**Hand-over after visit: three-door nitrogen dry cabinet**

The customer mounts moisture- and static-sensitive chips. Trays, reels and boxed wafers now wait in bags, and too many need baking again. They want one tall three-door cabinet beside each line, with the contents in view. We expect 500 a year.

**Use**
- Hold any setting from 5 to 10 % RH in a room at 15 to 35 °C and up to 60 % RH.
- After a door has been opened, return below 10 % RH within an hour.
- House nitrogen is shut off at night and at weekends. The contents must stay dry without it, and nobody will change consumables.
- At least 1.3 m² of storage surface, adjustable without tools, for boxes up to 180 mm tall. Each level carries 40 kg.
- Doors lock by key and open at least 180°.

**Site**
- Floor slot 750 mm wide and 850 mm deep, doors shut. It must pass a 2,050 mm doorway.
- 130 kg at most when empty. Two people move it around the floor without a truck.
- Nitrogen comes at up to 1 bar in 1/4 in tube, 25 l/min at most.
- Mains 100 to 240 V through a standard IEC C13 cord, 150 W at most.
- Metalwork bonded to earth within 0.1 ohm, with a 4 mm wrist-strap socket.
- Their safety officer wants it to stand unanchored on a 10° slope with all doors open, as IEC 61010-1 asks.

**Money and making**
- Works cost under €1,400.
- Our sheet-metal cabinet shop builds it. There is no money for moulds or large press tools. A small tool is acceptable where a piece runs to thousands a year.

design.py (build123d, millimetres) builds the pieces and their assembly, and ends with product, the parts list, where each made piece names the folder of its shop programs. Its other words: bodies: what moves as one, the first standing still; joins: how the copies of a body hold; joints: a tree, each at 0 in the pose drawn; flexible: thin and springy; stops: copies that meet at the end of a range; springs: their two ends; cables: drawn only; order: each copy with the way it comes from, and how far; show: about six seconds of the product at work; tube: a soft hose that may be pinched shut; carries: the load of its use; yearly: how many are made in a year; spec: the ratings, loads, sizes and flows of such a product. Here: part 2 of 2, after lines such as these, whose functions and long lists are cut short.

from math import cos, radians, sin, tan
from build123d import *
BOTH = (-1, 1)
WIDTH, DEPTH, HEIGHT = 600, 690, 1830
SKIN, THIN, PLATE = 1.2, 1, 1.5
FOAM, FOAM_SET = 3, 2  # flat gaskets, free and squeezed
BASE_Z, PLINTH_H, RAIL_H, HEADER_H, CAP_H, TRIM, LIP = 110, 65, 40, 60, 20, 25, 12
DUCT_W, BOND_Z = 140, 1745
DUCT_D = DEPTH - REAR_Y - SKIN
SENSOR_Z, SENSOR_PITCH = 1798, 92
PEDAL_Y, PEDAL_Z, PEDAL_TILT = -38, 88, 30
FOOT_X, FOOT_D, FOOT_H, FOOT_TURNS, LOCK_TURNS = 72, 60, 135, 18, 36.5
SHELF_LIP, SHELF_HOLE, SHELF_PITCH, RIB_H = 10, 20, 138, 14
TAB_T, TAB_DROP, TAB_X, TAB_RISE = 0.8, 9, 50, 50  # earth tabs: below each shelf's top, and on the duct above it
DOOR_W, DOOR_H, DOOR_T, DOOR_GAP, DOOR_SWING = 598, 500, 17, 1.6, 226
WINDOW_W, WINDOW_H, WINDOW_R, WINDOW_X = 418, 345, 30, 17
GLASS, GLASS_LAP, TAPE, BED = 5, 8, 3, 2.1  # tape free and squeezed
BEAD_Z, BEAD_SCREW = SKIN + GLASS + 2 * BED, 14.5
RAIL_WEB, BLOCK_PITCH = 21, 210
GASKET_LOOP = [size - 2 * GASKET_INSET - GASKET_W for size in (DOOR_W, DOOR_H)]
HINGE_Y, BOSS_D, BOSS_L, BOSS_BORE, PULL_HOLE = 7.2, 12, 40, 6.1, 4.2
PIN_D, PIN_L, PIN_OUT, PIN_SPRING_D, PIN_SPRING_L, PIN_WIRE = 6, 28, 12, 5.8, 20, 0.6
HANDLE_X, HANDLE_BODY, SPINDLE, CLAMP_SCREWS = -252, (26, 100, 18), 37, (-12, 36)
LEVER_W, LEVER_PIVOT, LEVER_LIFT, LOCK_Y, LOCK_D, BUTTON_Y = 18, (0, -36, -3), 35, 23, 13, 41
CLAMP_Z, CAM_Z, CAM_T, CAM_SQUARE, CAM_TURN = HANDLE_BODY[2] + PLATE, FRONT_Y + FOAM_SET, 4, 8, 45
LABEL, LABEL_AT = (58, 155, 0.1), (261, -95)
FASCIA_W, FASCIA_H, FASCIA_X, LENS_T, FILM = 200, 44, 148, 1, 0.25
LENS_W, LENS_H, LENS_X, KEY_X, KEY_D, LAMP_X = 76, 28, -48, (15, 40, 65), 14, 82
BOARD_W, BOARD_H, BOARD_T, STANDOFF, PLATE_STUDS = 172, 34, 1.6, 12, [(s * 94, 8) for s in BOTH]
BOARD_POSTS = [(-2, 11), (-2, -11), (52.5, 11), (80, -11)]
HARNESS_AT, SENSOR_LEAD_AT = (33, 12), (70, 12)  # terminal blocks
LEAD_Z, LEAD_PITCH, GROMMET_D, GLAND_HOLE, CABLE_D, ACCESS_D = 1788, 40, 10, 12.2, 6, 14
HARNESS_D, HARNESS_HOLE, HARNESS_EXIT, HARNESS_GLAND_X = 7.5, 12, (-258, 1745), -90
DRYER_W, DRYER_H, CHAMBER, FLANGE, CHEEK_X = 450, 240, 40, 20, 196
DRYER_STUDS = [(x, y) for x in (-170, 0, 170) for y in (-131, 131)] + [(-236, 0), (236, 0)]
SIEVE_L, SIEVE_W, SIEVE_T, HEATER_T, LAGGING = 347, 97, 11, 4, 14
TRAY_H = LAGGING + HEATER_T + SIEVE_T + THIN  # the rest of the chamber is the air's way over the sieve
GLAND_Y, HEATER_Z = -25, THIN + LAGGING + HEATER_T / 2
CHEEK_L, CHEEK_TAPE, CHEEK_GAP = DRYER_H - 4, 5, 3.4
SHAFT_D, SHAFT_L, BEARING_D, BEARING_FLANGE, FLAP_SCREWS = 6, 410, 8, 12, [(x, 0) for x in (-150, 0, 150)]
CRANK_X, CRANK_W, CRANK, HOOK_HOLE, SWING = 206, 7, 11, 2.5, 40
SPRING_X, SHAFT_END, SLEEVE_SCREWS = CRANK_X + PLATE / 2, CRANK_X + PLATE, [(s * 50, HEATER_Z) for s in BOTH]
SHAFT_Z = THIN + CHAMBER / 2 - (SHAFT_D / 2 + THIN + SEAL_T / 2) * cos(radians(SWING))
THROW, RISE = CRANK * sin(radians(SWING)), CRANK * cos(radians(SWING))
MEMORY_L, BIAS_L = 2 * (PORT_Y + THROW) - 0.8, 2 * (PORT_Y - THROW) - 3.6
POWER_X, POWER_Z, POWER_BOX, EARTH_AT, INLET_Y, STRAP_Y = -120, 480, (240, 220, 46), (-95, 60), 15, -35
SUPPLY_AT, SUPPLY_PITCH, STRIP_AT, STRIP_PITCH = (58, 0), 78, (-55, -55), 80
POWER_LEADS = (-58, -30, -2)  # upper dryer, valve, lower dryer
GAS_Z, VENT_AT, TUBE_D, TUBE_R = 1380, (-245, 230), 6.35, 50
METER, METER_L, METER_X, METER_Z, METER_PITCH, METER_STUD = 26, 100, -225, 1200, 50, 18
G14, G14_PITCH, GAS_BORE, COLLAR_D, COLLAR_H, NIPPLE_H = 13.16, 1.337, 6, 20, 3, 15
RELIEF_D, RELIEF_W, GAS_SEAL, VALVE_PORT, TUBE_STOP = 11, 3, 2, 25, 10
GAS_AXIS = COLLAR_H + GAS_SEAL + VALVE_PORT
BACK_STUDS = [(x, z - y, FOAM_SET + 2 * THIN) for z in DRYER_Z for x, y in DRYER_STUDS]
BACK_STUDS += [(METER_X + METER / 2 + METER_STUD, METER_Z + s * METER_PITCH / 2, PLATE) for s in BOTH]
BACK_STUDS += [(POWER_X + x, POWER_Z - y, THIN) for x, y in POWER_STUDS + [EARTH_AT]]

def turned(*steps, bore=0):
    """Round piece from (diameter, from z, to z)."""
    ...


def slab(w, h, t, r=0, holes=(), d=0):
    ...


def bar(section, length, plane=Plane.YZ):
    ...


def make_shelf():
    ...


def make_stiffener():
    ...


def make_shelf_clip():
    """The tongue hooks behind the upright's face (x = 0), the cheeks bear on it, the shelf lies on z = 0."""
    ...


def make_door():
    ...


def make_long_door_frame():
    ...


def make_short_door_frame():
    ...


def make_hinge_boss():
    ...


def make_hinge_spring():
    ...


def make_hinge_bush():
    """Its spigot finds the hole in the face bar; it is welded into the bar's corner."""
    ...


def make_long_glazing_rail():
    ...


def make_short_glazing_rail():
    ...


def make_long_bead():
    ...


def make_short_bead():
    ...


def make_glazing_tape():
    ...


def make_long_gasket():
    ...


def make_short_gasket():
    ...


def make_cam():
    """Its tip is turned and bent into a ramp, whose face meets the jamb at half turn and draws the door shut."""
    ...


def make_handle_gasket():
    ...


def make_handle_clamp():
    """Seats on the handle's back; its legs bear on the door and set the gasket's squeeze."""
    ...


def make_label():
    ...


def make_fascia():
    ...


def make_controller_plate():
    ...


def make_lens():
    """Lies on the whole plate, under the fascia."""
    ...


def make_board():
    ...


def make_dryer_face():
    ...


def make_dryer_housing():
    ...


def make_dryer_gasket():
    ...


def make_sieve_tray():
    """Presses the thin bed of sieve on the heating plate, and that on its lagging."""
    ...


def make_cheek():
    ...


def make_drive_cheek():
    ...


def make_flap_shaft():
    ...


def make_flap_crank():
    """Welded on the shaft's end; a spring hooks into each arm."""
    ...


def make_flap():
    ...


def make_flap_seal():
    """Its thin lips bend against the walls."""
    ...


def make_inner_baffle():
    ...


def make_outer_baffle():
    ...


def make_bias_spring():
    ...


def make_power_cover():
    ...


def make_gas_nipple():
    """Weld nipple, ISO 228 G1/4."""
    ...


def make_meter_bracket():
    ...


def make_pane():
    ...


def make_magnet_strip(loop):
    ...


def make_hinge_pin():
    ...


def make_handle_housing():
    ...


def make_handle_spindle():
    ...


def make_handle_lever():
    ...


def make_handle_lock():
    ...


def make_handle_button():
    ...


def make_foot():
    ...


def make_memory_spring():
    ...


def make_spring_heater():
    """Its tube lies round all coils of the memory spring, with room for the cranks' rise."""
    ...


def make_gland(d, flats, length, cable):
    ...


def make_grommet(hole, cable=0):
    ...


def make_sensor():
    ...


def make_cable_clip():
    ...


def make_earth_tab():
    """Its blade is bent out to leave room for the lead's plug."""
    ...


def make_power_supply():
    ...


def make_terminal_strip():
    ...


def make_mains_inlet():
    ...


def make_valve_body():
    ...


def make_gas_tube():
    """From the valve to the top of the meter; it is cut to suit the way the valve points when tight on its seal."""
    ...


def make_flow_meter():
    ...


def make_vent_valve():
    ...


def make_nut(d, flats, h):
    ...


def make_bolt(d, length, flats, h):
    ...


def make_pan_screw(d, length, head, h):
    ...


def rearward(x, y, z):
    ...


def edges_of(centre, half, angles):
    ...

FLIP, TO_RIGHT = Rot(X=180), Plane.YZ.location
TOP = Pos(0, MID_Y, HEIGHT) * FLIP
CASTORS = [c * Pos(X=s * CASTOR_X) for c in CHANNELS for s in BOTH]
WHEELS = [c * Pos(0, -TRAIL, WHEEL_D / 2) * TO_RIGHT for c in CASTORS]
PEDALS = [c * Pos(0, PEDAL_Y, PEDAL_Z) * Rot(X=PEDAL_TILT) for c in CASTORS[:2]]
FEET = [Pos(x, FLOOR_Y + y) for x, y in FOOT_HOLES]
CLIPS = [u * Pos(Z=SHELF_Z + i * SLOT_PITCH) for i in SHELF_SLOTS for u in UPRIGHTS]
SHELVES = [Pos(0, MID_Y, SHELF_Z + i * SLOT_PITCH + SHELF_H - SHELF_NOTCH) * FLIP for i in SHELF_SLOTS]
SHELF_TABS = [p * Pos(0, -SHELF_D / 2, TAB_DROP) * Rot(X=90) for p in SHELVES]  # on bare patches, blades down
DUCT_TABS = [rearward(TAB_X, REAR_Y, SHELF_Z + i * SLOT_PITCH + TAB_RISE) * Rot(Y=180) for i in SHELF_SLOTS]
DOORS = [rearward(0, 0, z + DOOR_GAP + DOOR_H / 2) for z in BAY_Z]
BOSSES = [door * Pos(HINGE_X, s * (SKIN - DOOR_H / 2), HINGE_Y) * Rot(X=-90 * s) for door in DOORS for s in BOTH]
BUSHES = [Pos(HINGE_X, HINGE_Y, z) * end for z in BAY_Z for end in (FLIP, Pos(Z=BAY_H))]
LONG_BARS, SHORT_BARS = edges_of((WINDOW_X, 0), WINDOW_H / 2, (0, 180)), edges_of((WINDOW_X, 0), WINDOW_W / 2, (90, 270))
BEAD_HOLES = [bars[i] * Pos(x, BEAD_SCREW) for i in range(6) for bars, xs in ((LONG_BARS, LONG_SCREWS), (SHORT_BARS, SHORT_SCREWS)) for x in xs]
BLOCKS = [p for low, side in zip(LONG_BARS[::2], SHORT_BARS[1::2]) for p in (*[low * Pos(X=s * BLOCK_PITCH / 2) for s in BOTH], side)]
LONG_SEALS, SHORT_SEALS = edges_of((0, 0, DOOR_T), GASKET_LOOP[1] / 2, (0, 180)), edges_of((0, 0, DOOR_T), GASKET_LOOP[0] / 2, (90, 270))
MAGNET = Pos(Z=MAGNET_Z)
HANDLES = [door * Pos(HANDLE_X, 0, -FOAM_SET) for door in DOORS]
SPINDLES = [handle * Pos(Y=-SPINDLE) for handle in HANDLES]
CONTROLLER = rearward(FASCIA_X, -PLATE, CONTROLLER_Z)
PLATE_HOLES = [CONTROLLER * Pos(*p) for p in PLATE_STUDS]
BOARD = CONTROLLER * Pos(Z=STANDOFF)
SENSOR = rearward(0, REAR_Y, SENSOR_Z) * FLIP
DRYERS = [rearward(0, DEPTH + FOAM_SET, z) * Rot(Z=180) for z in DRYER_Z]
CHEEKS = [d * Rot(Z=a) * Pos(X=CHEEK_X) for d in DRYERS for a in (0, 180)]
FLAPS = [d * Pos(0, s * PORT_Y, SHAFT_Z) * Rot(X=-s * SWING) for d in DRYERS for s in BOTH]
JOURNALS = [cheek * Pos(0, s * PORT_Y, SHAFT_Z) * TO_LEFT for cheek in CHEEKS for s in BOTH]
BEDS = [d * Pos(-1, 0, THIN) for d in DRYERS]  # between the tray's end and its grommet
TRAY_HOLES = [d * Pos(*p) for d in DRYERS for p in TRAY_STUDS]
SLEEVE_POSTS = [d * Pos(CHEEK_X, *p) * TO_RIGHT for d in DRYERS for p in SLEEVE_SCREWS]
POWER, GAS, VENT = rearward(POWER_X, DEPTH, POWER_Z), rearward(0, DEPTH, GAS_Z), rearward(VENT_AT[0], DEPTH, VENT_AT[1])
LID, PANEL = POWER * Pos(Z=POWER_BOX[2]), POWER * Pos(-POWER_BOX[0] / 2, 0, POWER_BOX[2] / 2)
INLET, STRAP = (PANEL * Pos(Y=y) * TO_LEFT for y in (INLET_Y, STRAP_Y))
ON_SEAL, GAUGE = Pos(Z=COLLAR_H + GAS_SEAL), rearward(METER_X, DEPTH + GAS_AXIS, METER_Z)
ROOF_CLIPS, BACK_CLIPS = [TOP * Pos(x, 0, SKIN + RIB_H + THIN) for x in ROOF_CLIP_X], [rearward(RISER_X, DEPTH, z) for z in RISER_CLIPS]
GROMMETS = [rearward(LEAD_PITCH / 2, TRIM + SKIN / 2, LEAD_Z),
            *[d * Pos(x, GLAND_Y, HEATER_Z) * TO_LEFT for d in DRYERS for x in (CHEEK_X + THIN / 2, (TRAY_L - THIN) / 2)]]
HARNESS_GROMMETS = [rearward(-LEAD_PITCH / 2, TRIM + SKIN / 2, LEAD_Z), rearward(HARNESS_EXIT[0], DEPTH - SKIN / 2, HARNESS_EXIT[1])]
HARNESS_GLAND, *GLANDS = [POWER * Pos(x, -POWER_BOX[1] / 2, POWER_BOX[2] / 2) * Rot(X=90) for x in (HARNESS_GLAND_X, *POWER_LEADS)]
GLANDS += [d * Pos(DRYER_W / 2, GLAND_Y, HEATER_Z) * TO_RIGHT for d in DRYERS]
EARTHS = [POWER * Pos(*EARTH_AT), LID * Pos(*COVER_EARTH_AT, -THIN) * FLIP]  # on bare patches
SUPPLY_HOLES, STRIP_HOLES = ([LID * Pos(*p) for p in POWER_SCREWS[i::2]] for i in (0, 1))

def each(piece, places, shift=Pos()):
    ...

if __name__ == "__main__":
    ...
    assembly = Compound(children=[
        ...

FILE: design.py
        *each(make_nut(12, 18, 6), FEET, Pos(Z=BASE_Z - 6)),  # Lock nut
        *each(make_foot(), FEET),  # Foot
        *each(turned((FOOT_D - 2, 0, 8)), FEET),  # Foot pad
        *each(make_shelf_clip(), CLIPS),  # Shelf clip
        *each(make_shelf(), SHELVES),  # Shelf
        *each(make_earth_tab(), SHELF_TABS + DUCT_TABS),  # Earth tab
        *each(make_pan_screw(3.5, 9.5, 6.6, 2.9), SHELF_TABS + DUCT_TABS, Pos(Z=TAB_T)),  # Tab screw
        *each(make_stiffener(), [p * Pos(0, s * SHELF_PITCH, THIN) for p in SHELVES for s in BOTH] + [TOP * Pos(Z=SKIN)]),  # Stiffener
        *each(make_door(), DOORS),  # Door
        *each(make_long_door_frame(), edges_of((0, 0, DOOR_T), DOOR_H / 2 - SKIN, (0, 180)), FLIP),  # Long door frame
        *each(make_short_door_frame(), edges_of((0, 0, DOOR_T), DOOR_W / 2 - SKIN, (90, 270)), FLIP),  # Short door frame
        *each(make_hinge_boss(), BOSSES),  # Hinge boss
        *each(make_hinge_pin(), BOSSES, Pos(Z=-PIN_OUT)),  # Hinge pin
        *each(make_hinge_spring(), BOSSES, Pos(Z=PIN_L - PIN_OUT)),  # Hinge spring
        *each(turned((4, -30, 0), (7, 0, 4)), BOSSES, Pos(Z=BOSS_L)),  # Pull screw
        *each(turned((12, 0, DOOR_GAP), bore=6.4), BUSHES[::2], FLIP),  # Hinge washer
        *each(make_hinge_bush(), BUSHES),  # Hinge bush
        *each(make_long_glazing_rail(), LONG_BARS),  # Long glazing rail
        *each(make_short_glazing_rail(), SHORT_BARS),  # Short glazing rail
        *each(make_glazing_tape(), [d * Pos(WINDOW_X, 0, z - TAPE / 2) for d in DOORS for z in (SKIN + BED / 2, BEAD_Z - BED / 2)]),  # Glazing tape
        *each(make_pane(), DOORS, Pos(WINDOW_X, 0, SKIN + BED)),  # Pane
        *each(slab(40, RAIL_WEB - GLASS_LAP, 7), BLOCKS, Pos(0, (RAIL_WEB + GLASS_LAP) / 2, SKIN)),  # Setting block
        *each(make_long_bead(), LONG_BARS),  # Long bead
        *each(make_short_bead(), SHORT_BARS),  # Short bead
        *each(make_pan_screw(3.5, 6.5, 6.6, 2.9), BEAD_HOLES, Pos(Z=BEAD_Z + THIN)),  # Bead screw
        *each(make_long_gasket(), LONG_SEALS),  # Long gasket
        *each(make_short_gasket(), SHORT_SEALS),  # Short gasket
        *each(make_magnet_strip(GASKET_LOOP[0]), LONG_SEALS, MAGNET),  # Long magnet
        *each(make_magnet_strip(GASKET_LOOP[1]), SHORT_SEALS, MAGNET),  # Short magnet
        *each(make_handle_gasket(), HANDLES, Pos(Z=(FOAM_SET - FOAM) / 2)),  # Handle gasket
        *each(make_handle_housing(), HANDLES),  # Handle housing
        *each(make_handle_spindle(), SPINDLES),  # Handle spindle
        *each(make_handle_lever(), HANDLES),  # Handle lever
        *each(make_handle_lock(), HANDLES, Pos(0, LOCK_Y, -5.5)),  # Handle lock
        *each(make_handle_button(), HANDLES, Pos(0, BUTTON_Y, -4.5)),  # Handle button
        *each(make_handle_clamp(), HANDLES, Pos(0, sum(CLAMP_SCREWS) / 2, CLAMP_Z) * FLIP),  # Handle clamp
        *each(make_pan_screw(4, 10, 8, 3.1), [h * Pos(0, y, CLAMP_Z) for h in HANDLES for y in CLAMP_SCREWS]),  # Clamp screw
        *each(make_cam(), SPINDLES, Pos(Z=CAM_Z) * Rot(Z=180 + CAM_TURN)),  # Cam
        *each(turned((12, 0, 1.6), bore=6.4), SPINDLES, Pos(Z=CAM_Z + CAM_T)),  # Cam washer
        *each(make_bolt(6, 12, 10, 4), SPINDLES, Pos(Z=CAM_Z + CAM_T + 1.6)),  # Cam bolt
        DOORS[2] * Pos(*LABEL_AT) * FLIP * make_label(),  # Label-1
        CONTROLLER * make_controller_plate(),  # Controller plate-1
        CONTROLLER * Pos(Z=-LENS_T - FILM) * make_fascia(),  # Fascia-1
        CONTROLLER * Pos(Z=-LENS_T) * make_lens(),  # Lens-1
        BOARD * make_board(),  # Board-1
        BOARD * Pos(X=LENS_X) * FLIP * slab(50.3, 19, 8),  # Display-1
        BOARD * Pos(X=LAMP_X) * FLIP * turned((5, 0, STANDOFF + 2)),  # Lamp-1
        *each(slab(12, 12, 4, 0, [(0, 0)], 4.1), [BOARD * Pos(X=x) * FLIP for x in KEY_X]),  # Key switch
        *each(turned((4, 1, 4.3), (KEY_D, 4.3, STANDOFF + 2.5)), [BOARD * Pos(X=x) * FLIP for x in KEY_X]),  # Key cap
        *each(turned((4.2, 0, STANDOFF), bore=3), [CONTROLLER * Pos(*p) for p in BOARD_POSTS]),  # Standoff
        *each(make_pan_screw(3, 6, 5.6, 2.4), [BOARD * Pos(*p, BOARD_T) for p in BOARD_POSTS]),  # Board screw
        *each(turned((3, 0, 10)), PLATE_HOLES),  # Plate stud
        *each(make_nut(3, 5.5, 4), PLATE_HOLES, Pos(Z=PLATE + SKIN)),  # Plate nut
        *each(make_grommet(ACCESS_D), PLATE_HOLES, Pos(Z=PLATE + TRIM + SKIN / 2)),  # Blind grommet
        SENSOR * make_sensor(),  # Sensor-1
        *each(make_pan_screw(3.5, 9.5, 6.6, 2.9), [SENSOR * Pos(s * SENSOR_PITCH / 2, 0, 2) for s in BOTH] + [SENSOR * Pos(Y=BOND_Z - SENSOR_Z)]),  # Duct screw
        *each(make_grommet(GROMMET_D, CABLE_D), GROMMETS),  # Grommet
        *each(make_grommet(HARNESS_HOLE, HARNESS_D), HARNESS_GROMMETS),  # Harness grommet
        *each(make_cable_clip(), ROOF_CLIPS + BACK_CLIPS),  # Cable clip
        *each(make_gland(12, 15, 22, CABLE_D), GLANDS),  # Gland
        *each(make_nut(12, 18, 6), GLANDS, Pos(Z=-THIN) * FLIP),  # Gland nut
        HARNESS_GLAND * make_gland(16, 19, 25, HARNESS_D),  # Harness gland-1
        HARNESS_GLAND * Pos(Z=-THIN) * FLIP * make_nut(16, 24, 8),  # Harness nut-1
        *each(turned((4, 0, 12)), [rearward(x, DEPTH - SKIN, z) for x, z, _ in BACK_STUDS] + [EARTHS[1] * Pos(Z=-THIN), *TRAY_HOLES]),  # Stud
        *each(make_nut(4, 7, 5), [rearward(x, DEPTH + grip, z) for x, z, grip in BACK_STUDS[:-1]]),  # Nut
        *each(turned((8, -FOAM_SET, 0), bore=4.3), [d * Pos(*p) for d in DRYERS for p in DRYER_STUDS]),  # Spacer
        *each(make_dryer_gasket(), DRYERS, Pos(Z=-(FOAM + FOAM_SET) / 2)),  # Dryer gasket
        *each(make_dryer_face(), DRYERS),  # Dryer face
        *each(make_dryer_housing(), DRYERS, Pos(Z=CHAMBER + 2 * THIN) * FLIP),  # Dryer housing
        *each(make_sieve_tray(), DRYERS, Pos(Z=THIN + TRAY_H) * FLIP),  # Sieve tray
        *each(make_nut(4, 7, 3.2), TRAY_HOLES, Pos(Z=2 * THIN)),  # Tray nut
        *each(make_drive_cheek(), CHEEKS[::2]),  # Drive cheek
        *each(make_cheek(), CHEEKS[1::2]),  # Cheek
        *each(slab(LIP, CHEEK_L, CHEEK_TAPE), CHEEKS, Pos(LIP / 2, 0, THIN + CHAMBER - (CHEEK_GAP + CHEEK_TAPE) / 2)),  # Cheek seal
        *each(slab(SIEVE_L, SIEVE_W, LAGGING, 2), BEDS),  # Lagging
        *each(slab(SIEVE_L, SIEVE_W, HEATER_T, 2), BEDS, Pos(Z=LAGGING)),  # Heater
        *each(bar(RectangleRounded(SIEVE_W, SIEVE_T, 2), SIEVE_L), BEDS, Pos(Z=LAGGING + HEATER_T + SIEVE_T / 2)),  # Sieve pack
        *each(turned((BEARING_D, -3, 0), (BEARING_FLANGE, 0, 1), bore=SHAFT_D + 0.1), JOURNALS),  # Flap bush
        *each(make_inner_baffle(), JOURNALS),  # Inner baffle
        *each(make_outer_baffle(), JOURNALS),  # Outer baffle
        *each(make_flap_shaft(), FLAPS),  # Flap shaft
        *each(make_flap_crank(), FLAPS, Pos(X=CRANK_X) * TO_RIGHT),  # Flap crank
        *each(make_flap(), FLAPS, Pos(Z=SHAFT_D / 2)),  # Flap
        *each(make_flap_seal(), FLAPS, Pos(Z=SHAFT_D / 2 + THIN)),  # Flap seal
        *each(make_pan_screw(3, 6, 5.6, 2.4), [flap * Pos(*p, SHAFT_D / 2 + THIN) for flap in FLAPS for p in FLAP_SCREWS]),  # Flap screw
        *each(make_memory_spring(), DRYERS, rearward(SPRING_X, 0, SHAFT_Z + RISE)),  # Memory spring
        *each(make_bias_spring(), DRYERS, rearward(SPRING_X, -BIAS_L / 2, SHAFT_Z - RISE)),  # Bias spring
        *each(make_spring_heater(), DRYERS, Pos(X=SPRING_X)),  # Spring heater
        *each(turned((4.2, 0, 6), bore=3), SLEEVE_POSTS),  # Heater standoff
        *each(make_pan_screw(3, 8, 5.6, 2.4), SLEEVE_POSTS, Pos(Z=9)),  # Heater screw
        POWER * make_power_cover(),  # Power cover-1
        LID * Pos(*SUPPLY_AT, -THIN) * FLIP * make_power_supply(),  # Power supply-1
        LID * Pos(*STRIP_AT, -THIN) * FLIP * make_terminal_strip(),  # Terminal strip-1
        *each(make_pan_screw(3, 4, 5.6, 2.4), SUPPLY_HOLES),  # Supply screw
        *each(make_pan_screw(3, 12, 5.6, 2.4), STRIP_HOLES),  # Strip screw
        *each(make_nut(3, 5.5, 4), STRIP_HOLES, Pos(Z=-THIN - 6) * FLIP),  # Strip nut
        INLET * make_mains_inlet(),  # Mains inlet-1
        STRAP * turned((8, -16, 0), (13, 0, 4), bore=4),  # Strap socket-1
        STRAP * Pos(Z=-THIN) * FLIP * make_nut(8, 13, 4),  # Socket nut-1
        *each(slab(8, 18, THIN / 2, 3, [(0, 5)], 4.3), EARTHS, Pos(Y=-5)),  # Earth terminal
        *each(turned((8, 0, THIN / 2), bore=4.3), EARTHS, Pos(Z=THIN / 2)),  # Toothed washer
        *each(make_nut(4, 7, 3.2), EARTHS, Pos(Z=THIN)),  # Earth nut
        *each(make_gas_nipple(), [GAS, VENT]),  # Gas nipple
        *each(turned((20.6, 0, GAS_SEAL), bore=13.7), [GAS, VENT], Pos(Z=COLLAR_H)),  # Bonded washer
        GAS * ON_SEAL * make_valve_body(),  # Valve body-1
        GAS * ON_SEAL * Pos(32, 0, 3) * slab(36, 28, 30, 3),  # Valve coil-1
        GAS * Pos(Z=GAS_AXIS) * make_gas_tube(),  # Gas tube-1
        GAUGE * make_flow_meter(),  # Flow meter-1
        GAUGE * Pos(METER / 2, 0, -GAS_AXIS) * make_meter_bracket(),  # Meter bracket-1
        *each(make_pan_screw(4, 8, 8, 3.1), [GAUGE * Pos(METER / 2 + PLATE, s * METER_PITCH / 2) * TO_RIGHT for s in BOTH]),  # Meter screw
        VENT * ON_SEAL * make_vent_valve(),  # Vent valve-1
    ])


# ---------------------------------------------------------------- what holds, what moves, and in which order it is built
LEFT, RIGHT, FRONT, REAR, DOWN, UP = (-1, 0, 0), (1, 0, 0), (0, -1, 0), (0, 1, 0), (0, 0, -1), (0, 0, 1)
bodies, joins, joints, stops, springs, cables, order = {"frame": []}, [], [], [], [], [], []


def some(piece, count=1, set_number=0):
    return [f"{piece}-{set_number * count + i + 1}" for i in range(count)]


def at(place, *point):
    return [round(v, 3) for v in (place * Pos(*point)).position]


def join(kind, these, those):
    joins.extend([a, b, kind] for a in these for b in those)


def joint(name, kind, on, copies, point, axis, span=None, **more):
    bodies[name] = copies
    joints.append({"name": name, "type": kind, "on": on, "moves": name, "at": point, "axis": axis, **({"range": span} if span else {}), **more})


def put(copies, way=None, travel=60, **more):
    return {"put": copies, **({"from": way, "travel": travel} if way else {}), **more}


def group(name, steps, *way, **more):
    return [{"group": name, "steps": steps}, put(["@" + name], *way, **more)]


def cable(d, *points, finish="black rubber"):
    cables.append({"d": d, "finish": finish, "through": [["frame", point, way] for point, way in points]})


# Shell: laps are spot welded; corners and butts are TIG welded, and ground flush where a gasket crosses them.
# Sealant, left undrawn, fills all seams, the duct's too, the corner reliefs and the pockets at the ledges' ends
SIDES = some("Side", 2)
join("weld", SIDES, ["Floor-1", "Back-1", "Top-1", "Lintel-1", *some("Land", 3)])
join("weld", ["Floor-1"], ["Land-1", "Back-1", "Back ledge-1", "Side ledge-1", "Side ledge-3", *some("Base channel", 2)])
join("weld", ["Back-1"], ["Duct-1", *some("Back ledge", 2), *some("Gas nipple", 2)])
joins += [[a, b, "weld"] for a, b in zip(["Plinth-1", *some("Rail", 2), "Header-1", "Top-1"], [*some("Land", 3), "Lintel-1", "Stiffener-11"])]
join("press", some("Stud", len(BACK_STUDS)), ["Back-1"])
order += [put(["Floor-1"])]
for i in range(2):
    base, nuts, foot_nuts = some("Base channel", 1, i), some("Castor nut", 8, i), some("Foot nut", 2, i)
    join("press", nuts, base)
    join("weld", foot_nuts, base)
    order += group(f"base {i + 1}", [put(base), put(nuts + foot_nuts, UP)], DOWN)
for i, (out, inward) in enumerate(((LEFT, RIGHT), (RIGHT, LEFT))):
    uprights, ledges = some("Upright", 2, i), some("Side ledge", 2, i)
    join("weld", uprights + ledges, [SIDES[i]])
    order += group(f"side {i + 1}", [put([SIDES[i]]), put(uprights, inward), put(ledges, inward)], out)
order += [*group("back", [put(["Back-1"]), put(some("Stud", len(BACK_STUDS)), FRONT), put(some("Gas nipple", 2), REAR), put(["Duct-1"], FRONT),
                          put(some("Back ledge", 2), FRONT)], REAR),
          put([*some("Land", 3), "Lintel-1"], FRONT), *group("roof", [put(["Top-1"]), put(["Stiffener-11"], DOWN)], UP)]
# A jig holds the face bars by their bushes while they are welded on
for face_bar, numbers in (("Plinth-1", "1"), ("Rail-1", "23"), ("Rail-2", "45"), ("Header-1", "6")):
    bushes = [f"Hinge bush-{n}" for n in numbers]
    join("weld", bushes, [face_bar])
    order += group(f"face bar {numbers}", [put([face_bar]), *[put([b], path=[(0, 0, 3 * (-1) ** int(b[-1])), (0, 60, 0)]) for b in bushes]], FRONT)

# Castors and feet; the bolts are set in threadlocker. A site that anchors its equipment clamps its floor angles on the feet's M12 stems
for i, n in enumerate("1234"):
    wheel, foot, brake = [f"Castor wheel-{n}", f"Castor tyre-{n}"], [f"Foot-{n}", f"Foot pad-{n}"], [f"Castor brake-{n}"] * (i < 2)
    joint(f"swivel {n}", "hinge", "frame", [f"Castor fork-{n}"], at(CASTORS[i], 0, 0, BASE_Z), UP)
    joint(f"wheel {n}", "hinge", f"swivel {n}", wheel, at(WHEELS[i]), RIGHT, **({"after": {f"brake {n}": PEDAL_TILT}} if brake else {}))
    if brake:
        joint(f"brake {n}", "hinge", f"swivel {n}", brake, at(PEDALS[i]), LEFT, [0, PEDAL_TILT], holds_by=brake + [f"Castor fork-{n}"])
    joint(f"foot {n}", "screw", "frame", foot, at(FEET[i], 0, 0, BASE_Z), UP, [0, 360 * FOOT_TURNS], pitch=1.75,
          after={f"lock nut {n}": -360 * FOOT_TURNS})  # on an uneven floor it also goes 10 lower
    joint(f"lock nut {n}", "screw", f"foot {n}", [f"Lock nut-{n}"], at(FEET[i], 0, 0, BASE_Z), UP, [-360 * LOCK_TURNS, 0], pitch=1.75)
    order += [put([f"Castor plate-{n}", f"Castor fork-{n}", *wheel, *brake], DOWN), put(some("Castor bolt", 4, i), path=[(0, 0, -12), (0, 0, -100)]),
              *group(f"leveller {n}", [put(foot), put([f"Lock nut-{n}"], UP)], DOWN)]

# Controller, cable ways, sensor and shelves
join("press", some("Standoff", 4) + some("Plate stud", 2), ["Controller plate-1"])
join("glue", ["Lens-1"], ["Controller plate-1", "Fascia-1"])
join("solder", ["Board-1"], ["Display-1", "Lamp-1", *some("Key switch", 3)])
join("glue", some("Cable clip", 2), ["Stiffener-11"])
join("glue", some("Cable clip", 5)[2:], ["Back-1"])
order += [*group("controller", [put(["Controller plate-1"]), put(some("Standoff", 4) + some("Plate stud", 2), FRONT), put(["Lens-1"], FRONT), put(["Fascia-1"], FRONT),
                                *group("board", [put(["Board-1"]), put(["Display-1", "Lamp-1"], FRONT), *[put([f"Key switch-{n}", f"Key cap-{n}"], FRONT) for n in "123"]], REAR),
                                put(some("Board screw", 4), REAR)], FRONT),
          *[put(names, path=[(0, 60, 0), (0, 0, -100), (0, -150, 0)]) for names in (some("Plate nut", 2), ["Grommet-1", "Harness grommet-1", *some("Blind grommet", 2)])],
          put(some("Cable clip", 2), path=[(0, 0, -100), (0, -700, 0)]), put(["Harness grommet-2", *some("Cable clip", 5)[2:]], REAR),
          *[put(names, path=[(0, -30, 0), (0, 0, -100), (0, -700, 0)]) for names in (["Sensor-1"], some("Duct screw", 3))],
          *[put(names, path=[(0, -700, 0)]) for names in (some("Earth tab", 5, 1), some("Tab screw", 5, 1))]]
for i in range(5):
    shelf, ribs = some("Shelf", 1, i), some("Stiffener", 2, i)
    join("weld", ribs, shelf)
    join("rests", shelf, some("Shelf clip", 4, i))
    joins += [[a, b, "linked"] for a, b in zip(some("Shelf clip", 4, i), some("Upright", 4))]  # hooked in, and tilted to come out
    order += [put(some("Shelf clip", 2, 2 * i + k), turn={"at": at(CLIPS[4 * i + 2 * k], 0, 0, 3), "axis": (0, s, 0), "angle": 70},
                  path=[(-15 * s, 0, -3), (-30 * s, 0, 60), (0, -700, 0)]) for k, s in enumerate(BOTH)]
    order += group(f"shelf {i + 1}", [put(shelf), put(ribs, DOWN), put(some("Earth tab", 1, i), REAR), put(some("Tab screw", 1, i), REAR)],
                   path=[(0, 0, 40), (0, -700, 0)])

# Doors: the frame's laps are sealed; pull screws and cam bolt are set in threadlocker.
# Each hinge pin is turned from outside onto its pull screw, which keeps it captive and draws it back; the door is hung
# with both pins pressed in, and they spring into their greased bushes.
# Gaskets and their magnets are drawn at their free height, into what squeezes them
for i, n in enumerate("123"):
    door, thrust, pane, cam, clamp = (some(p, 1, i) for p in ("Door", "Hinge washer", "Pane", "Cam", "Handle clamp"))
    seat, housing, spindle, lever, lock, button = (some("Handle " + p, 1, i) for p in ("gasket", "housing", "spindle", "lever", "lock", "button"))
    frame, rails, beads, seals, magnets = (some("Long " + p, 2, i) + some("Short " + p, 2, i) for p in ("door frame", "glazing rail", "bead", "gasket", "magnet"))
    bosses, pins, coils, pulls, tapes, clamp_screws = (some(p, 2, i) for p in ("Hinge boss", "Hinge pin", "Hinge spring", "Pull screw", "Glazing tape", "Clamp screw"))
    blocks = some("Setting block", 3, i)
    screws, washer, bolt, label = some("Bead screw", 10, i), some("Cam washer", 1, i), some("Cam bolt", 1, i), ["Label-1"] * (i == 2)
    join("weld", door, bosses + rails + frame)
    joins += [[a, b, "glue"] for a, b in zip(frame, seals)]
    join("glue", seals[:2], seals[2:])
    joins += [[a, b, "glue"] for a, b in zip(magnets, seals)]  # slid in, and caught at their ends by the glued mitres
    join("glue", pane, tapes)
    join("glue", door, tapes[:1] + blocks + label)
    leaf = door + frame + pane + clamp + seat + housing + rails + beads + seals + magnets + bosses + pins + coils + pulls + thrust + blocks + tapes + clamp_screws + screws + label
    joint(f"door {n}", "hinge", "frame", leaf, at(BUSHES[2 * i]), UP, [0, DOOR_SWING], after={f"lever {n}": LEVER_LIFT, f"latch {n}": 90})
    joint(f"latch {n}", "hinge", f"door {n}", spindle + cam + washer + bolt, at(SPINDLES[i]), FRONT, [0, 90], after={f"lever {n}": LEVER_LIFT}, holds_by=spindle + housing)
    # The handle's own spring, catch and stops hold lever and latch; its lock also turns with the key
    joint(f"lever {n}", "hinge", f"latch {n}", lever + lock, at(HANDLES[i], *LEVER_PIVOT), LEFT, [0, LEVER_LIFT], after={f"button {n}": 3}, holds_by=lever + spindle)
    joint(f"button {n}", "slide", f"door {n}", button, at(HANDLES[i], 0, BUTTON_Y), REAR, [0, 3])
    joint(f"key {n}", "slide", "frame", [f"Key cap-{n}"], at(BOARD, KEY_X[i], 0), REAR, [0, 0.3])
    stops += [{"joint": f"door {n}", "at": DOOR_SWING, "between": door + ["Side-2"]}]
    order += group(f"leaf {n}", [
        put(door), put(bosses, REAR), put(rails, REAR), put(frame[2:], REAR), put(frame[:2], REAR),
        *[put([p[k]], (0, 0, s)) for k, s in enumerate(BOTH) for p in (coils, pins)], put(thrust, DOWN),
        *[put([pulls[k]], path=[(0, 0, -40 * s), (-25, 0, 0), (0, 60, 0)]) for k, s in enumerate(BOTH)],
        put(blocks[:2], path=[(0, 0, 20), (0, 60, 0)]), put(blocks[2:], path=[(-20, 0, 0), (0, 60, 0)]),
        put(tapes[:1], REAR), put(pane, REAR), put(tapes[1:], REAR), put(beads, REAR), put(screws, REAR),
        *[step for k, way in enumerate((LEFT, LEFT, UP, UP)) for step in group(f"seal {n}.{k + 1}", [put([seals[k]]), put([magnets[k]], way, 600)], REAR)],
        put(seat, FRONT), put(housing + spindle + lever + lock + button, FRONT), *[put(p, REAR) for p in (clamp, clamp_screws, cam, washer, bolt)], *[put([p], FRONT) for p in label]],
        path=[(20, 0, 0), (0, -100, 0)], aside={p[k]: (0, 0, -10 * s) for k, s in enumerate(BOTH) for p in (pins, pulls)})

# Dryers, drawn cold: the bias spring holds the flaps over the outer grilles. Both springs run from flap to flap, so each flap finds its own seat.
# The dryers take turns: the spring's heater comes on, and the memory spring swings the flaps over the inner grilles;
# then the sieve is baked, and the spring's heater stays on until the sieve has cooled. Flap screws and tray nuts are set in threadlocker.
# At each end the flaps turn a degree or two further, as lips and baffles give
for i, n in enumerate("12"):
    face, housing, tray, memory, bias, sleeve = (some(p, 1, i) for p in ("Dryer face", "Dryer housing", "Sieve tray", "Memory spring", "Bias spring", "Spring heater"))
    shafts, cranks, flaps, seals, tapes, standoffs = (some(p, 2, i) for p in ("Flap shaft", "Flap crank", "Flap", "Flap seal", "Cheek seal", "Heater standoff"))
    bushes, inner, outer = (some(p, 4, i) for p in ("Flap bush", "Inner baffle", "Outer baffle"))
    cheeks, studs = [f"Drive cheek-{n}", f"Cheek-{n}"], [f"Stud-{len(BACK_STUDS) + 2 * i + k}" for k in (2, 3)]
    names = f"lower flap {n}", f"upper flap {n}"
    join("weld", face, cheeks)
    join("press", studs, face)
    join("press", standoffs, cheeks[:1])
    for k, s in enumerate(BOTH):
        joins += [[shafts[k], cranks[k], "weld"], [flaps[k], seals[k], "glue"]]
        join("glue", [cheeks[k]], [tapes[k], *inner[2 * k:2 * k + 2], *outer[2 * k:2 * k + 2]])
        joint(names[k], "hinge", "frame", [shafts[k], cranks[k], flaps[k], seals[k], *some("Flap screw", 3, 2 * i + k)], at(FLAPS[2 * i + k]), (-s, 0, 0), [0, 2 * SWING], holds_by="load")
        stops += [{"joint": names[k], "at": end, "between": [seals[k], *face]} for end in (0, 2 * SWING)]
    for copy, length, rise in ((*memory, MEMORY_L, RISE), (*bias, BIAS_L, -RISE)):  # hooked in the cranks' holes
        springs += [{"copy": copy, **{end: [name, at(DRYERS[i], SPRING_X, s * length / 2, SHAFT_Z + rise)] for end, name, s in zip(("from", "to"), names, BOTH)}}]
    order += [put([f"Dryer gasket-{n}"], REAR), put(some("Spacer", 8, i), REAR), *group(f"dryer {n}", [
        put(face), put(studs, FRONT), *group(f"cheek {n}", [put(cheeks[:1]), put(standoffs, RIGHT)], REAR), put(cheeks[1:], REAR),
        put([*bushes[:2], f"Grommet-{2 * i + 2}"], path=[(20, 0, 0), (0, 60, 0)]), put(bushes[2:], path=[(-20, 0, 0), (0, 60, 0)]), put(inner, REAR),
        *[step for k in (0, 1) for step in group(f"shaft {n}.{k + 1}", [put([shafts[k]]), put([cranks[k]], LEFT)], LEFT, 460)
          + group(f"blade {n}.{k + 1}", [put([flaps[k]]), put([seals[k]], REAR)], REAR)
          + [put(some("Flap screw", 3, 2 * i + k), (0, RISE / CRANK, BOTH[k] * THROW / CRANK))]],
        put(outer, REAR), put(sleeve, LEFT), put(some("Heater screw", 2, i), LEFT), put(memory, in_place="threaded"), put(bias, in_place="opened"),
        *group(f"cartridge {n}", [put(tray), put([f"Grommet-{2 * i + 3}"], path=[(20, 0, 0), (0, -60, 0)]),
                                  *[put([f"{p}-{n}"], FRONT) for p in ("Sieve pack", "Heater", "Lagging")]], REAR),
        put(some("Tray nut", 2, i) + tapes, REAR)], REAR),
        *group(f"housing {n}", [put(housing), put([f"Gland-{4 + i}"], LEFT), put([f"Gland nut-{4 + i}"], RIGHT)], REAR), put(some("Nut", 8, i), REAR)]

# Gas and power
COVER_STUD, NUTS = f"Stud-{len(BACK_STUDS) + 1}", some("Nut", len(BACK_STUDS) - 1)
join("snap", ["Mains inlet-1"], ["Power cover-1"])
join("press", [COVER_STUD], ["Power cover-1"])
join("press", ["Gas tube-1"], ["Valve body-1", "Flow meter-1"])  # pushed into the collets of their couplings
order += [put(some("Bonded washer", 2), REAR), put(["Valve body-1", "Valve coil-1"], REAR), put(["Gas tube-1"], LEFT),
          put(["Meter bracket-1", "Vent valve-1", "Earth terminal-1"], REAR), put(["Toothed washer-1"], REAR), put([*NUTS[16:-4], "Earth nut-1"], REAR),
          put(["Flow meter-1"], DOWN), put(some("Meter screw", 2), RIGHT),
          *group("power box", [put(["Power cover-1"]), put([COVER_STUD], REAR), put(["Strap socket-1"], LEFT), put(["Socket nut-1"], RIGHT),
                               put([*some("Gland", 3), "Harness gland-1"], UP), put([*some("Gland nut", 3), "Harness nut-1"], DOWN),
                               *[put([p], FRONT) for p in ("Earth terminal-2", "Toothed washer-2", "Earth nut-2", "Power supply-1", "Terminal strip-1")],
                               put(some("Supply screw", 2) + some("Strip screw", 2), REAR), put(some("Strip nut", 2), FRONT), put(["Mains inlet-1"], LEFT)], REAR),
          put(NUTS[-4:], REAR)]

# Harness, 7 x 0.75 mm2: 24 V up to the board, and five switched returns; the loads take their plus at the terminal strip
feeds = [[(at(POWER, min(x, -26), STRIP_AT[1] - 10, POWER_BOX[2] / 2), UP), (at(gland, 0, 0, -10), UP), (at(gland, 0, 0, 26), UP)]
         for x, gland in zip((HARNESS_GLAND_X + 6, *POWER_LEADS), (HARNESS_GLAND, *GLANDS))]
risers = [[(at(clip, HARNESS_D * s, 0, 6), UP) for clip in BACK_CLIPS] for s in (-1, 0, 1)]
cable(HARNESS_D, *feeds[0], *risers[0], (at(HARNESS_GROMMETS[1], -22, 50, 35), UP), (at(HARNESS_GROMMETS[1]), FRONT), (at(ROOF_CLIPS[0], 0, 0, 6), FRONT),
      (at(HARNESS_GROMMETS[0]), FRONT), ((10, 7, 1777), RIGHT), ((150, 17, 1776), RIGHT), (at(BOARD, *HARNESS_AT, 5), UP))
cable(CABLE_D, (at(BOARD, *SENSOR_LEAD_AT, 5), DOWN), ((190, 6, 1776), LEFT), ((45, 5, 1783), LEFT), (at(GROMMETS[0]), REAR), (at(ROOF_CLIPS[1], 0, 0, 6), REAR),
      (at(SENSOR, 25, 0, 16), REAR))
# Dryer leads, 3 x 0.5 mm2: plus, and a return each from the sieve's heater and the spring's
heaters = [[(at(d, 282, -70, HEATER_Z + 4), UP), (at(gland, 0, 0, 24), RIGHT), (at(gland, 0, 0, -8), RIGHT)] for d, gland in zip(DRYERS, GLANDS[3:])]
for d, lead in zip(DRYERS, heaters):
    cable(CABLE_D, lead[-1], (at(d, SIEVE_L / 2 - 1, GLAND_Y, HEATER_Z), RIGHT), finish="black silicone")
    cable(3, lead[-1], (at(d, SPRING_X - 3, SLEEVE_SCREWS[0][0] + 5, HEATER_Z + 1), DOWN), finish="black silicone")
cable(CABLE_D, *feeds[1], *risers[1], *heaters[1], finish="black silicone")
cable(CABLE_D, *feeds[2], *risers[2], (at(GAS, -200, -50, 6), RIGHT), (at(GAS, 0, -50, 20), RIGHT), (at(GAS, 32, -14, 22), DOWN))
cable(CABLE_D, *feeds[3], *heaters[0], finish="black silicone")
for y, colour in ((26, "brown"), (32, "blue")):
    cable(2.5, (at(PANEL, 26, y), RIGHT), (at(POWER, 9.5, y, 25), RIGHT), finish=colour + " plastic")
for y, colour in ((-58, "red"), (-52, "black")):
    cable(2.5, (at(POWER, 9.5, y, 25), LEFT), (at(POWER, -21, y, 25), LEFT), finish=colour + " plastic")
lugs = [at(earth, 0, -12, 1.8) for earth in EARTHS]
for ends in (((lugs[0], RIGHT), (at(PANEL, 26, 29, -8), LEFT)), ((lugs[0], RIGHT), (lugs[1], UP)),
             ((lugs[1], DOWN), (at(POWER, 9.5, 40, 25), RIGHT)), ((lugs[0], UP), (at(POWER, -88, -15, 4), UP), (at(STRAP, 0, 0, -16), LEFT))):
    cable(2.5, *ends, finish="green plastic")
# Shelf leads, 300 long, hang in a loop behind the shelf and push onto a tab at each end
for shelf_tab, duct_tab in zip(SHELF_TABS, DUCT_TABS):
    cable(2.5, (at(duct_tab, 0, 12.5, 6.6), DOWN), (at(shelf_tab, TAB_X, 103, 11), DOWN), (at(shelf_tab, TAB_X / 2, 128, 10), LEFT),
          (at(shelf_tab, 0, 103, 9), UP), (at(shelf_tab, 0, 12.5, 6.6), UP), finish="green plastic")


def made(material, finish, *names):
    return {name: {"folder": name.lower().replace(" ", "_"), "material": material, "finish": finish} for name in names}


def bought(name, material, finish, grams, *threads):
    keys = ("male", "d", "pitch", "from", "to")
    return {"bought": name, "material": material, "finish": finish, "grams": grams, "threads": [dict(zip(keys, t)) for t in threads]}


GREY = "#dddbd2 paint"
CASTOR, FOOT, HANDLE = "antistatic swivel castor 75 mm 150 kg, front pair with brake", "levelling foot M12 x 100, pad 60", "sealed flush swing handle with push button and key lock"
VALVE, KEY = "direct-acting solenoid valve G1/4 and 1/4 in push-in, normally closed 24 V 3 W", "tactile switch 12 x 12 with round cap"
STANDARD = {"Castor nut": "CLINCH M6", "Castor bolt": "ISO4017 M6x12", "Lock nut": "ISO4035 M12", "Pull screw": "ISO4762 M4x30", "Hinge washer": "NYLON M6",
            "Bead screw": "TAPPING 3.5x6.5", "Clamp screw": "ISO7045 M4x10", "Cam washer": "ISO7089 M6", "Cam bolt": "ISO4017 M6x12",
            "Standoff": "STANDOFF M3x12", "Board screw": "ISO7045 M3x6", "Plate stud": "STUD M3x10", "Plate nut": "ISO10511 M3", "Duct screw": "TAPPING 3.5x9.5", "Tab screw": "TAPPING 3.5x9.5",
            "Stud": "STUD M4x12", "Nut": "ISO10511 M4", "Earth nut": "ISO4032 M4", "Socket nut": "ISO4035 M8", "Gland": "GLAND M12", "Gland nut": "ISO4035 M12x1.5",
            "Harness gland": "GLAND M16", "Harness nut": "ISO4035 M16x1.5", "Meter screw": "ISO7045 M4x8", "Tray nut": "ISO4032 M4",
            "Flap screw": "ISO7045 M3x6", "Heater standoff": "STANDOFF M3x6", "Heater screw": "ISO7045 M3x8",
            "Supply screw": "ISO7045 M3x4", "Strip screw": "ISO7045 M3x12", "Strip nut": "ISO10511 M3"}

product = {
    "name": "Three-door nitrogen dry cabinet",
    "yearly": 500,
    "pieces": {
        **made("steel DC01", GREY, "Floor", "Side", "Back", "Top", "Land", "Lintel", "Plinth", "Rail", "Header", "Upright", "Duct", "Shelf", "Stiffener",
               "Side ledge", "Back ledge", "Door", "Long door frame", "Short door frame", "Long glazing rail", "Short glazing rail",
               "Long bead", "Short bead", "Power cover", "Dryer housing"),
        **made("steel DC01", "#e6e5df paint", "Dryer face", "Cheek", "Drive cheek"),
        **made("mild steel S235", GREY, "Base channel", "Hinge boss", "Hinge bush"),
        **made("steel DC01", "nickel", "Shelf clip"),
        **made("steel DC01", "zinc steel", "Handle clamp", "Meter bracket"),
        **made("structural steel S355", "zinc steel", "Cam"),
        **made("stainless steel 304", "stainless steel", "Sieve tray", "Flap", "Flap shaft", "Flap crank", "Bias spring", "Hinge spring", "Gas nipple"),
        **made("aluminium 5052-H32", "aluminium", "Controller plate"),
        **made("rubber EPDM", "black rubber", "Long gasket", "Short gasket", "Flap seal"),
        **made("foam", "light grey plastic", "Glazing tape", "Handle gasket", "Dryer gasket", "Inner baffle", "Outer baffle"),  # closed-cell EPDM
        **made("PET", "#0f8fd6 plastic", "Fascia"),
        **made("PET", "white plastic", "Label"),
        **made("acrylic", "#2b2a26 plastic", "Lens"),  # smoked, and the digits shine through
        **made("FR4", "green plastic", "Board"),
        **{name: {"bought": size} for name, size in STANDARD.items()},
        "Castor plate": bought(CASTOR, "steel", "zinc steel", 180),
        "Castor fork": bought(CASTOR, "steel", "zinc steel", 230),
        "Castor wheel": bought(CASTOR, "PA6", "light grey plastic", 80),
        "Castor tyre": bought(CASTOR, "TPU", "#a01c24 plastic", 60),
        "Castor brake": bought(CASTOR, "steel", "zinc steel", 60),
        "Foot": bought(FOOT, "steel", "nickel", 220, (True, 12, 1.75, (0, 0, 40), (0, 0, FOOT_H))),
        "Foot pad": bought(FOOT, "rubber", "black rubber", 25),
        "Foot nut": bought("weld nut DIN 929 M12", "steel", GREY, 14, (False, 12, 1.75, (0, 0, 0), (0, 0, 10))),
        "Hinge pin": bought("hardened dowel with inside thread ISO 8735 6 x 28", "steel", "steel", 5, (False, 4, 0.7, (0, 0, PIN_L), (0, 0, PIN_L - 8))),
        "Setting block": bought("glazing setting block 40 x 13 x 7, 85 Shore A", "rubber EPDM", "black rubber", 4),
        "Pane": bought("toughened glass 434 x 361 x 5", "glass", "clear", 1960),
        "Long magnet": bought("flexible magnet strip 8 x 2 x 568, ferrite in rubber", "rubber NBR", "black plastic", 39),
        "Short magnet": bought("flexible magnet strip 8 x 2 x 470, ferrite in rubber", "rubber NBR", "black plastic", 32),
        "Handle housing": bought(HANDLE, "zinc", "chrome", 170, *[(False, 4, 0.7, (0, y, 18), (0, y, 7)) for y in CLAMP_SCREWS]),
        "Handle spindle": bought(HANDLE, "zinc", "chrome", 35, (False, 6, 1, (0, 0, CAM_Z + CAM_T - 0.2), (0, 0, CAM_Z - 10))),
        "Handle lever": bought(HANDLE, "zinc", "chrome", 40),
        "Handle lock": bought(HANDLE, "zinc", "blackened steel", 10),
        "Handle button": bought(HANDLE, "zinc", "chrome", 10),
        "Display": bought("LED display 4 digits CA56-12EWA", "plastic", "black plastic", 9),
        "Lamp": bought("LED 5 mm blue on spacer", "plastic", "#1c4f9c plastic", 1),
        "Key switch": bought(KEY, "plastic", "black plastic", 1),
        "Key cap": bought(KEY, "plastic", "#dfe6ec plastic", 1),
        "Sensor": bought("humidity and temperature sensor 5 V in vented case", "ABS", "black plastic", 20),
        "Grommet": bought("sealing grommet for 10 mm hole", "silicone", "black rubber", 1),
        "Harness grommet": bought("sealing grommet for 12 mm hole", "silicone", "black rubber", 1),
        "Blind grommet": bought("blind grommet for 14 mm hole", "silicone", "black rubber", 1),
        "Cable clip": bought("self-adhesive cable clip", "PA6", "light grey plastic", 2),
        "Heater": bought("PTC heating plate 24 V 60 W, 200 C, with thermostat and thermal fuse", "aluminium", "aluminium", 300),
        "Spring heater": bought("PTC tube heater 24 V 10 W, self-limiting at 110 C, with thermal fuse", "aluminium", "aluminium", 20),
        "Lagging": bought("foil-faced glass-fibre insulating mat 15 mm", "glass", "aluminium", 65),
        "Cheek seal": bought("self-adhesive silicone foam tape 12 x 5", "foam", "light grey plastic", 4),
        "Spacer": bought("spacer ring 4.3 x 8 x 2", "steel", "zinc steel", 0.6),
        "Flap bush": bought("flanged dry plain bearing 6 x 8 x 4", "PTFE", "black plastic", 0.3),
        "Sieve pack": bought("molecular sieve 4A in stainless mesh, 0.37 l", "ceramic", "#c9b99a paint", 270),  # bare beads that let air through
        "Memory spring": {**bought("nickel-titanium memory extension spring 1.5 x 8, 46 coils, 65 C: 40 N hot at 155 long, 8 N cold at 183 long",
                                   "titanium", "steel", 11), "flexible": True},
        "Power supply": bought("enclosed power supply 85-265 V to 24 V 150 W", "aluminium", "aluminium", 480,
                               *[(False, 3, 0.5, (0, s * SUPPLY_PITCH / 2, 0), (0, s * SUPPLY_PITCH / 2, 4)) for s in BOTH]),
        "Terminal strip": bought("terminal strip 8 ways 10 A", "PA6", "black plastic", 45),
        "Mains inlet": bought("IEC C14 inlet with switch and fuse 5 x 20 T3.15 A", "PA6", "black plastic", 35),
        "Strap socket": bought("insulated wrist-strap socket 4 mm with 1 Mohm resistor", "brass", "nickel", 8, (True, 8, 1.25, (0, 0, 0), (0, 0, -16))),
        "Earth terminal": bought("earth ring terminal M4", "copper", "tin", 0.5),
        "Earth tab": bought("flat plug tab 6.3 x 0.8, bent 45 degrees, with screw hole", "brass", "tin", 1),
        "Toothed washer": bought("toothed lock washer DIN 6798 M4", "spring steel", "zinc steel", 0.2),
        "Bonded washer": bought("bonded sealing washer G1/4", "steel", "zinc steel", 2),
        "Gas tube": {**bought("polyurethane tube 1/4 in, 10 bar", "TPU", "#2a6fc0 plastic", 7), "tube": TUBE_D},
        "Valve body": bought(VALVE, "brass", "brass", 160, (False, G14, G14_PITCH, (0, 0, 0), (0, 0, 13))),
        "Valve coil": bought(VALVE, "PA6", "black plastic", 80),
        "Flow meter": bought("flow meter 2.5-25 l/min with needle valve, panel mounting, 1/4 in push-in", "acrylic", "clear", 130,
                             *[(False, 4, 0.7, (METER / 2, s * METER_PITCH / 2, 0), (METER / 2 - 8, s * METER_PITCH / 2, 0)) for s in BOTH]),
        "Vent valve": bought("diaphragm check valve G1/4, opens at 0.5 mbar", "brass", "nickel", 50, (False, G14, G14_PITCH, (0, 0, 0), (0, 0, 13))),
    },
    "bodies": bodies, "joins": joins, "joints": joints, "stops": stops, "springs": springs, "cables": cables, "order": order,
    "carries": [{"on": [shelf], "newtons": 490} for shelf in some("Shelf", 5)],
    "show": [{"light": True, "seconds": 0.4},
             {"move": {f"button {n}": 3 for n in "123"}, "seconds": 0.3},
             {"move": {f"{part} {n}": to for n in "123" for part, to in (("button", 0), ("lever", LEVER_LIFT))}, "seconds": 0.5},
             {"move": {f"latch {n}": 90 for n in "123"}, "seconds": 0.7},
             {"move": {"door 1": 70, "door 2": 120, "door 3": 170}, "seconds": 1.8},
             {"move": {f"door {n}": 0 for n in "123"}, "seconds": 1.4},
             {"move": {f"latch {n}": 0 for n in "123"}, "seconds": 0.5},
             {"move": {**{f"lever {n}": 0 for n in "123"}, "lower flap 2": 2 * SWING, "upper flap 2": 2 * SWING}, "seconds": 0.6}],
    "spec": {"size": [WIDTH, None, HEIGHT], "volts": 230, "watts": 110, "bar": 1, "range_c": [15, 35], "meets": ["N2"],
             "wetted": ["Gas nipple-1", "Gas nipple-2", "Valve body-1", "Gas tube-1", "Flow meter-1", "Vent valve-1"],
             "hot": {"Heater-1": 200, "Heater-2": 200, "Spring heater-1": 110, "Spring heater-2": 110},
             "mates": [["Flow meter-1", "quick coupling 6.35", at(GAUGE, 0, METER_L / 2 + 18), DOWN], ["Gas nipple-1", "G1/4"], ["Gas nipple-2", "G1/4"]],
             "loads": [{"in": wall, "bar": 0.002} for wall in some("Dryer face", 2) + some("Flap", 4)],  # the vent keeps the chamber under this at full flow
             "flows": [{"of": "nitrogen", "bar": 1, "in": at(GAUGE, 0, METER_L / 2 + 16), "out": at(GAS, 0, 0, -DUCT_D / 2), "bore": 4}]},
}
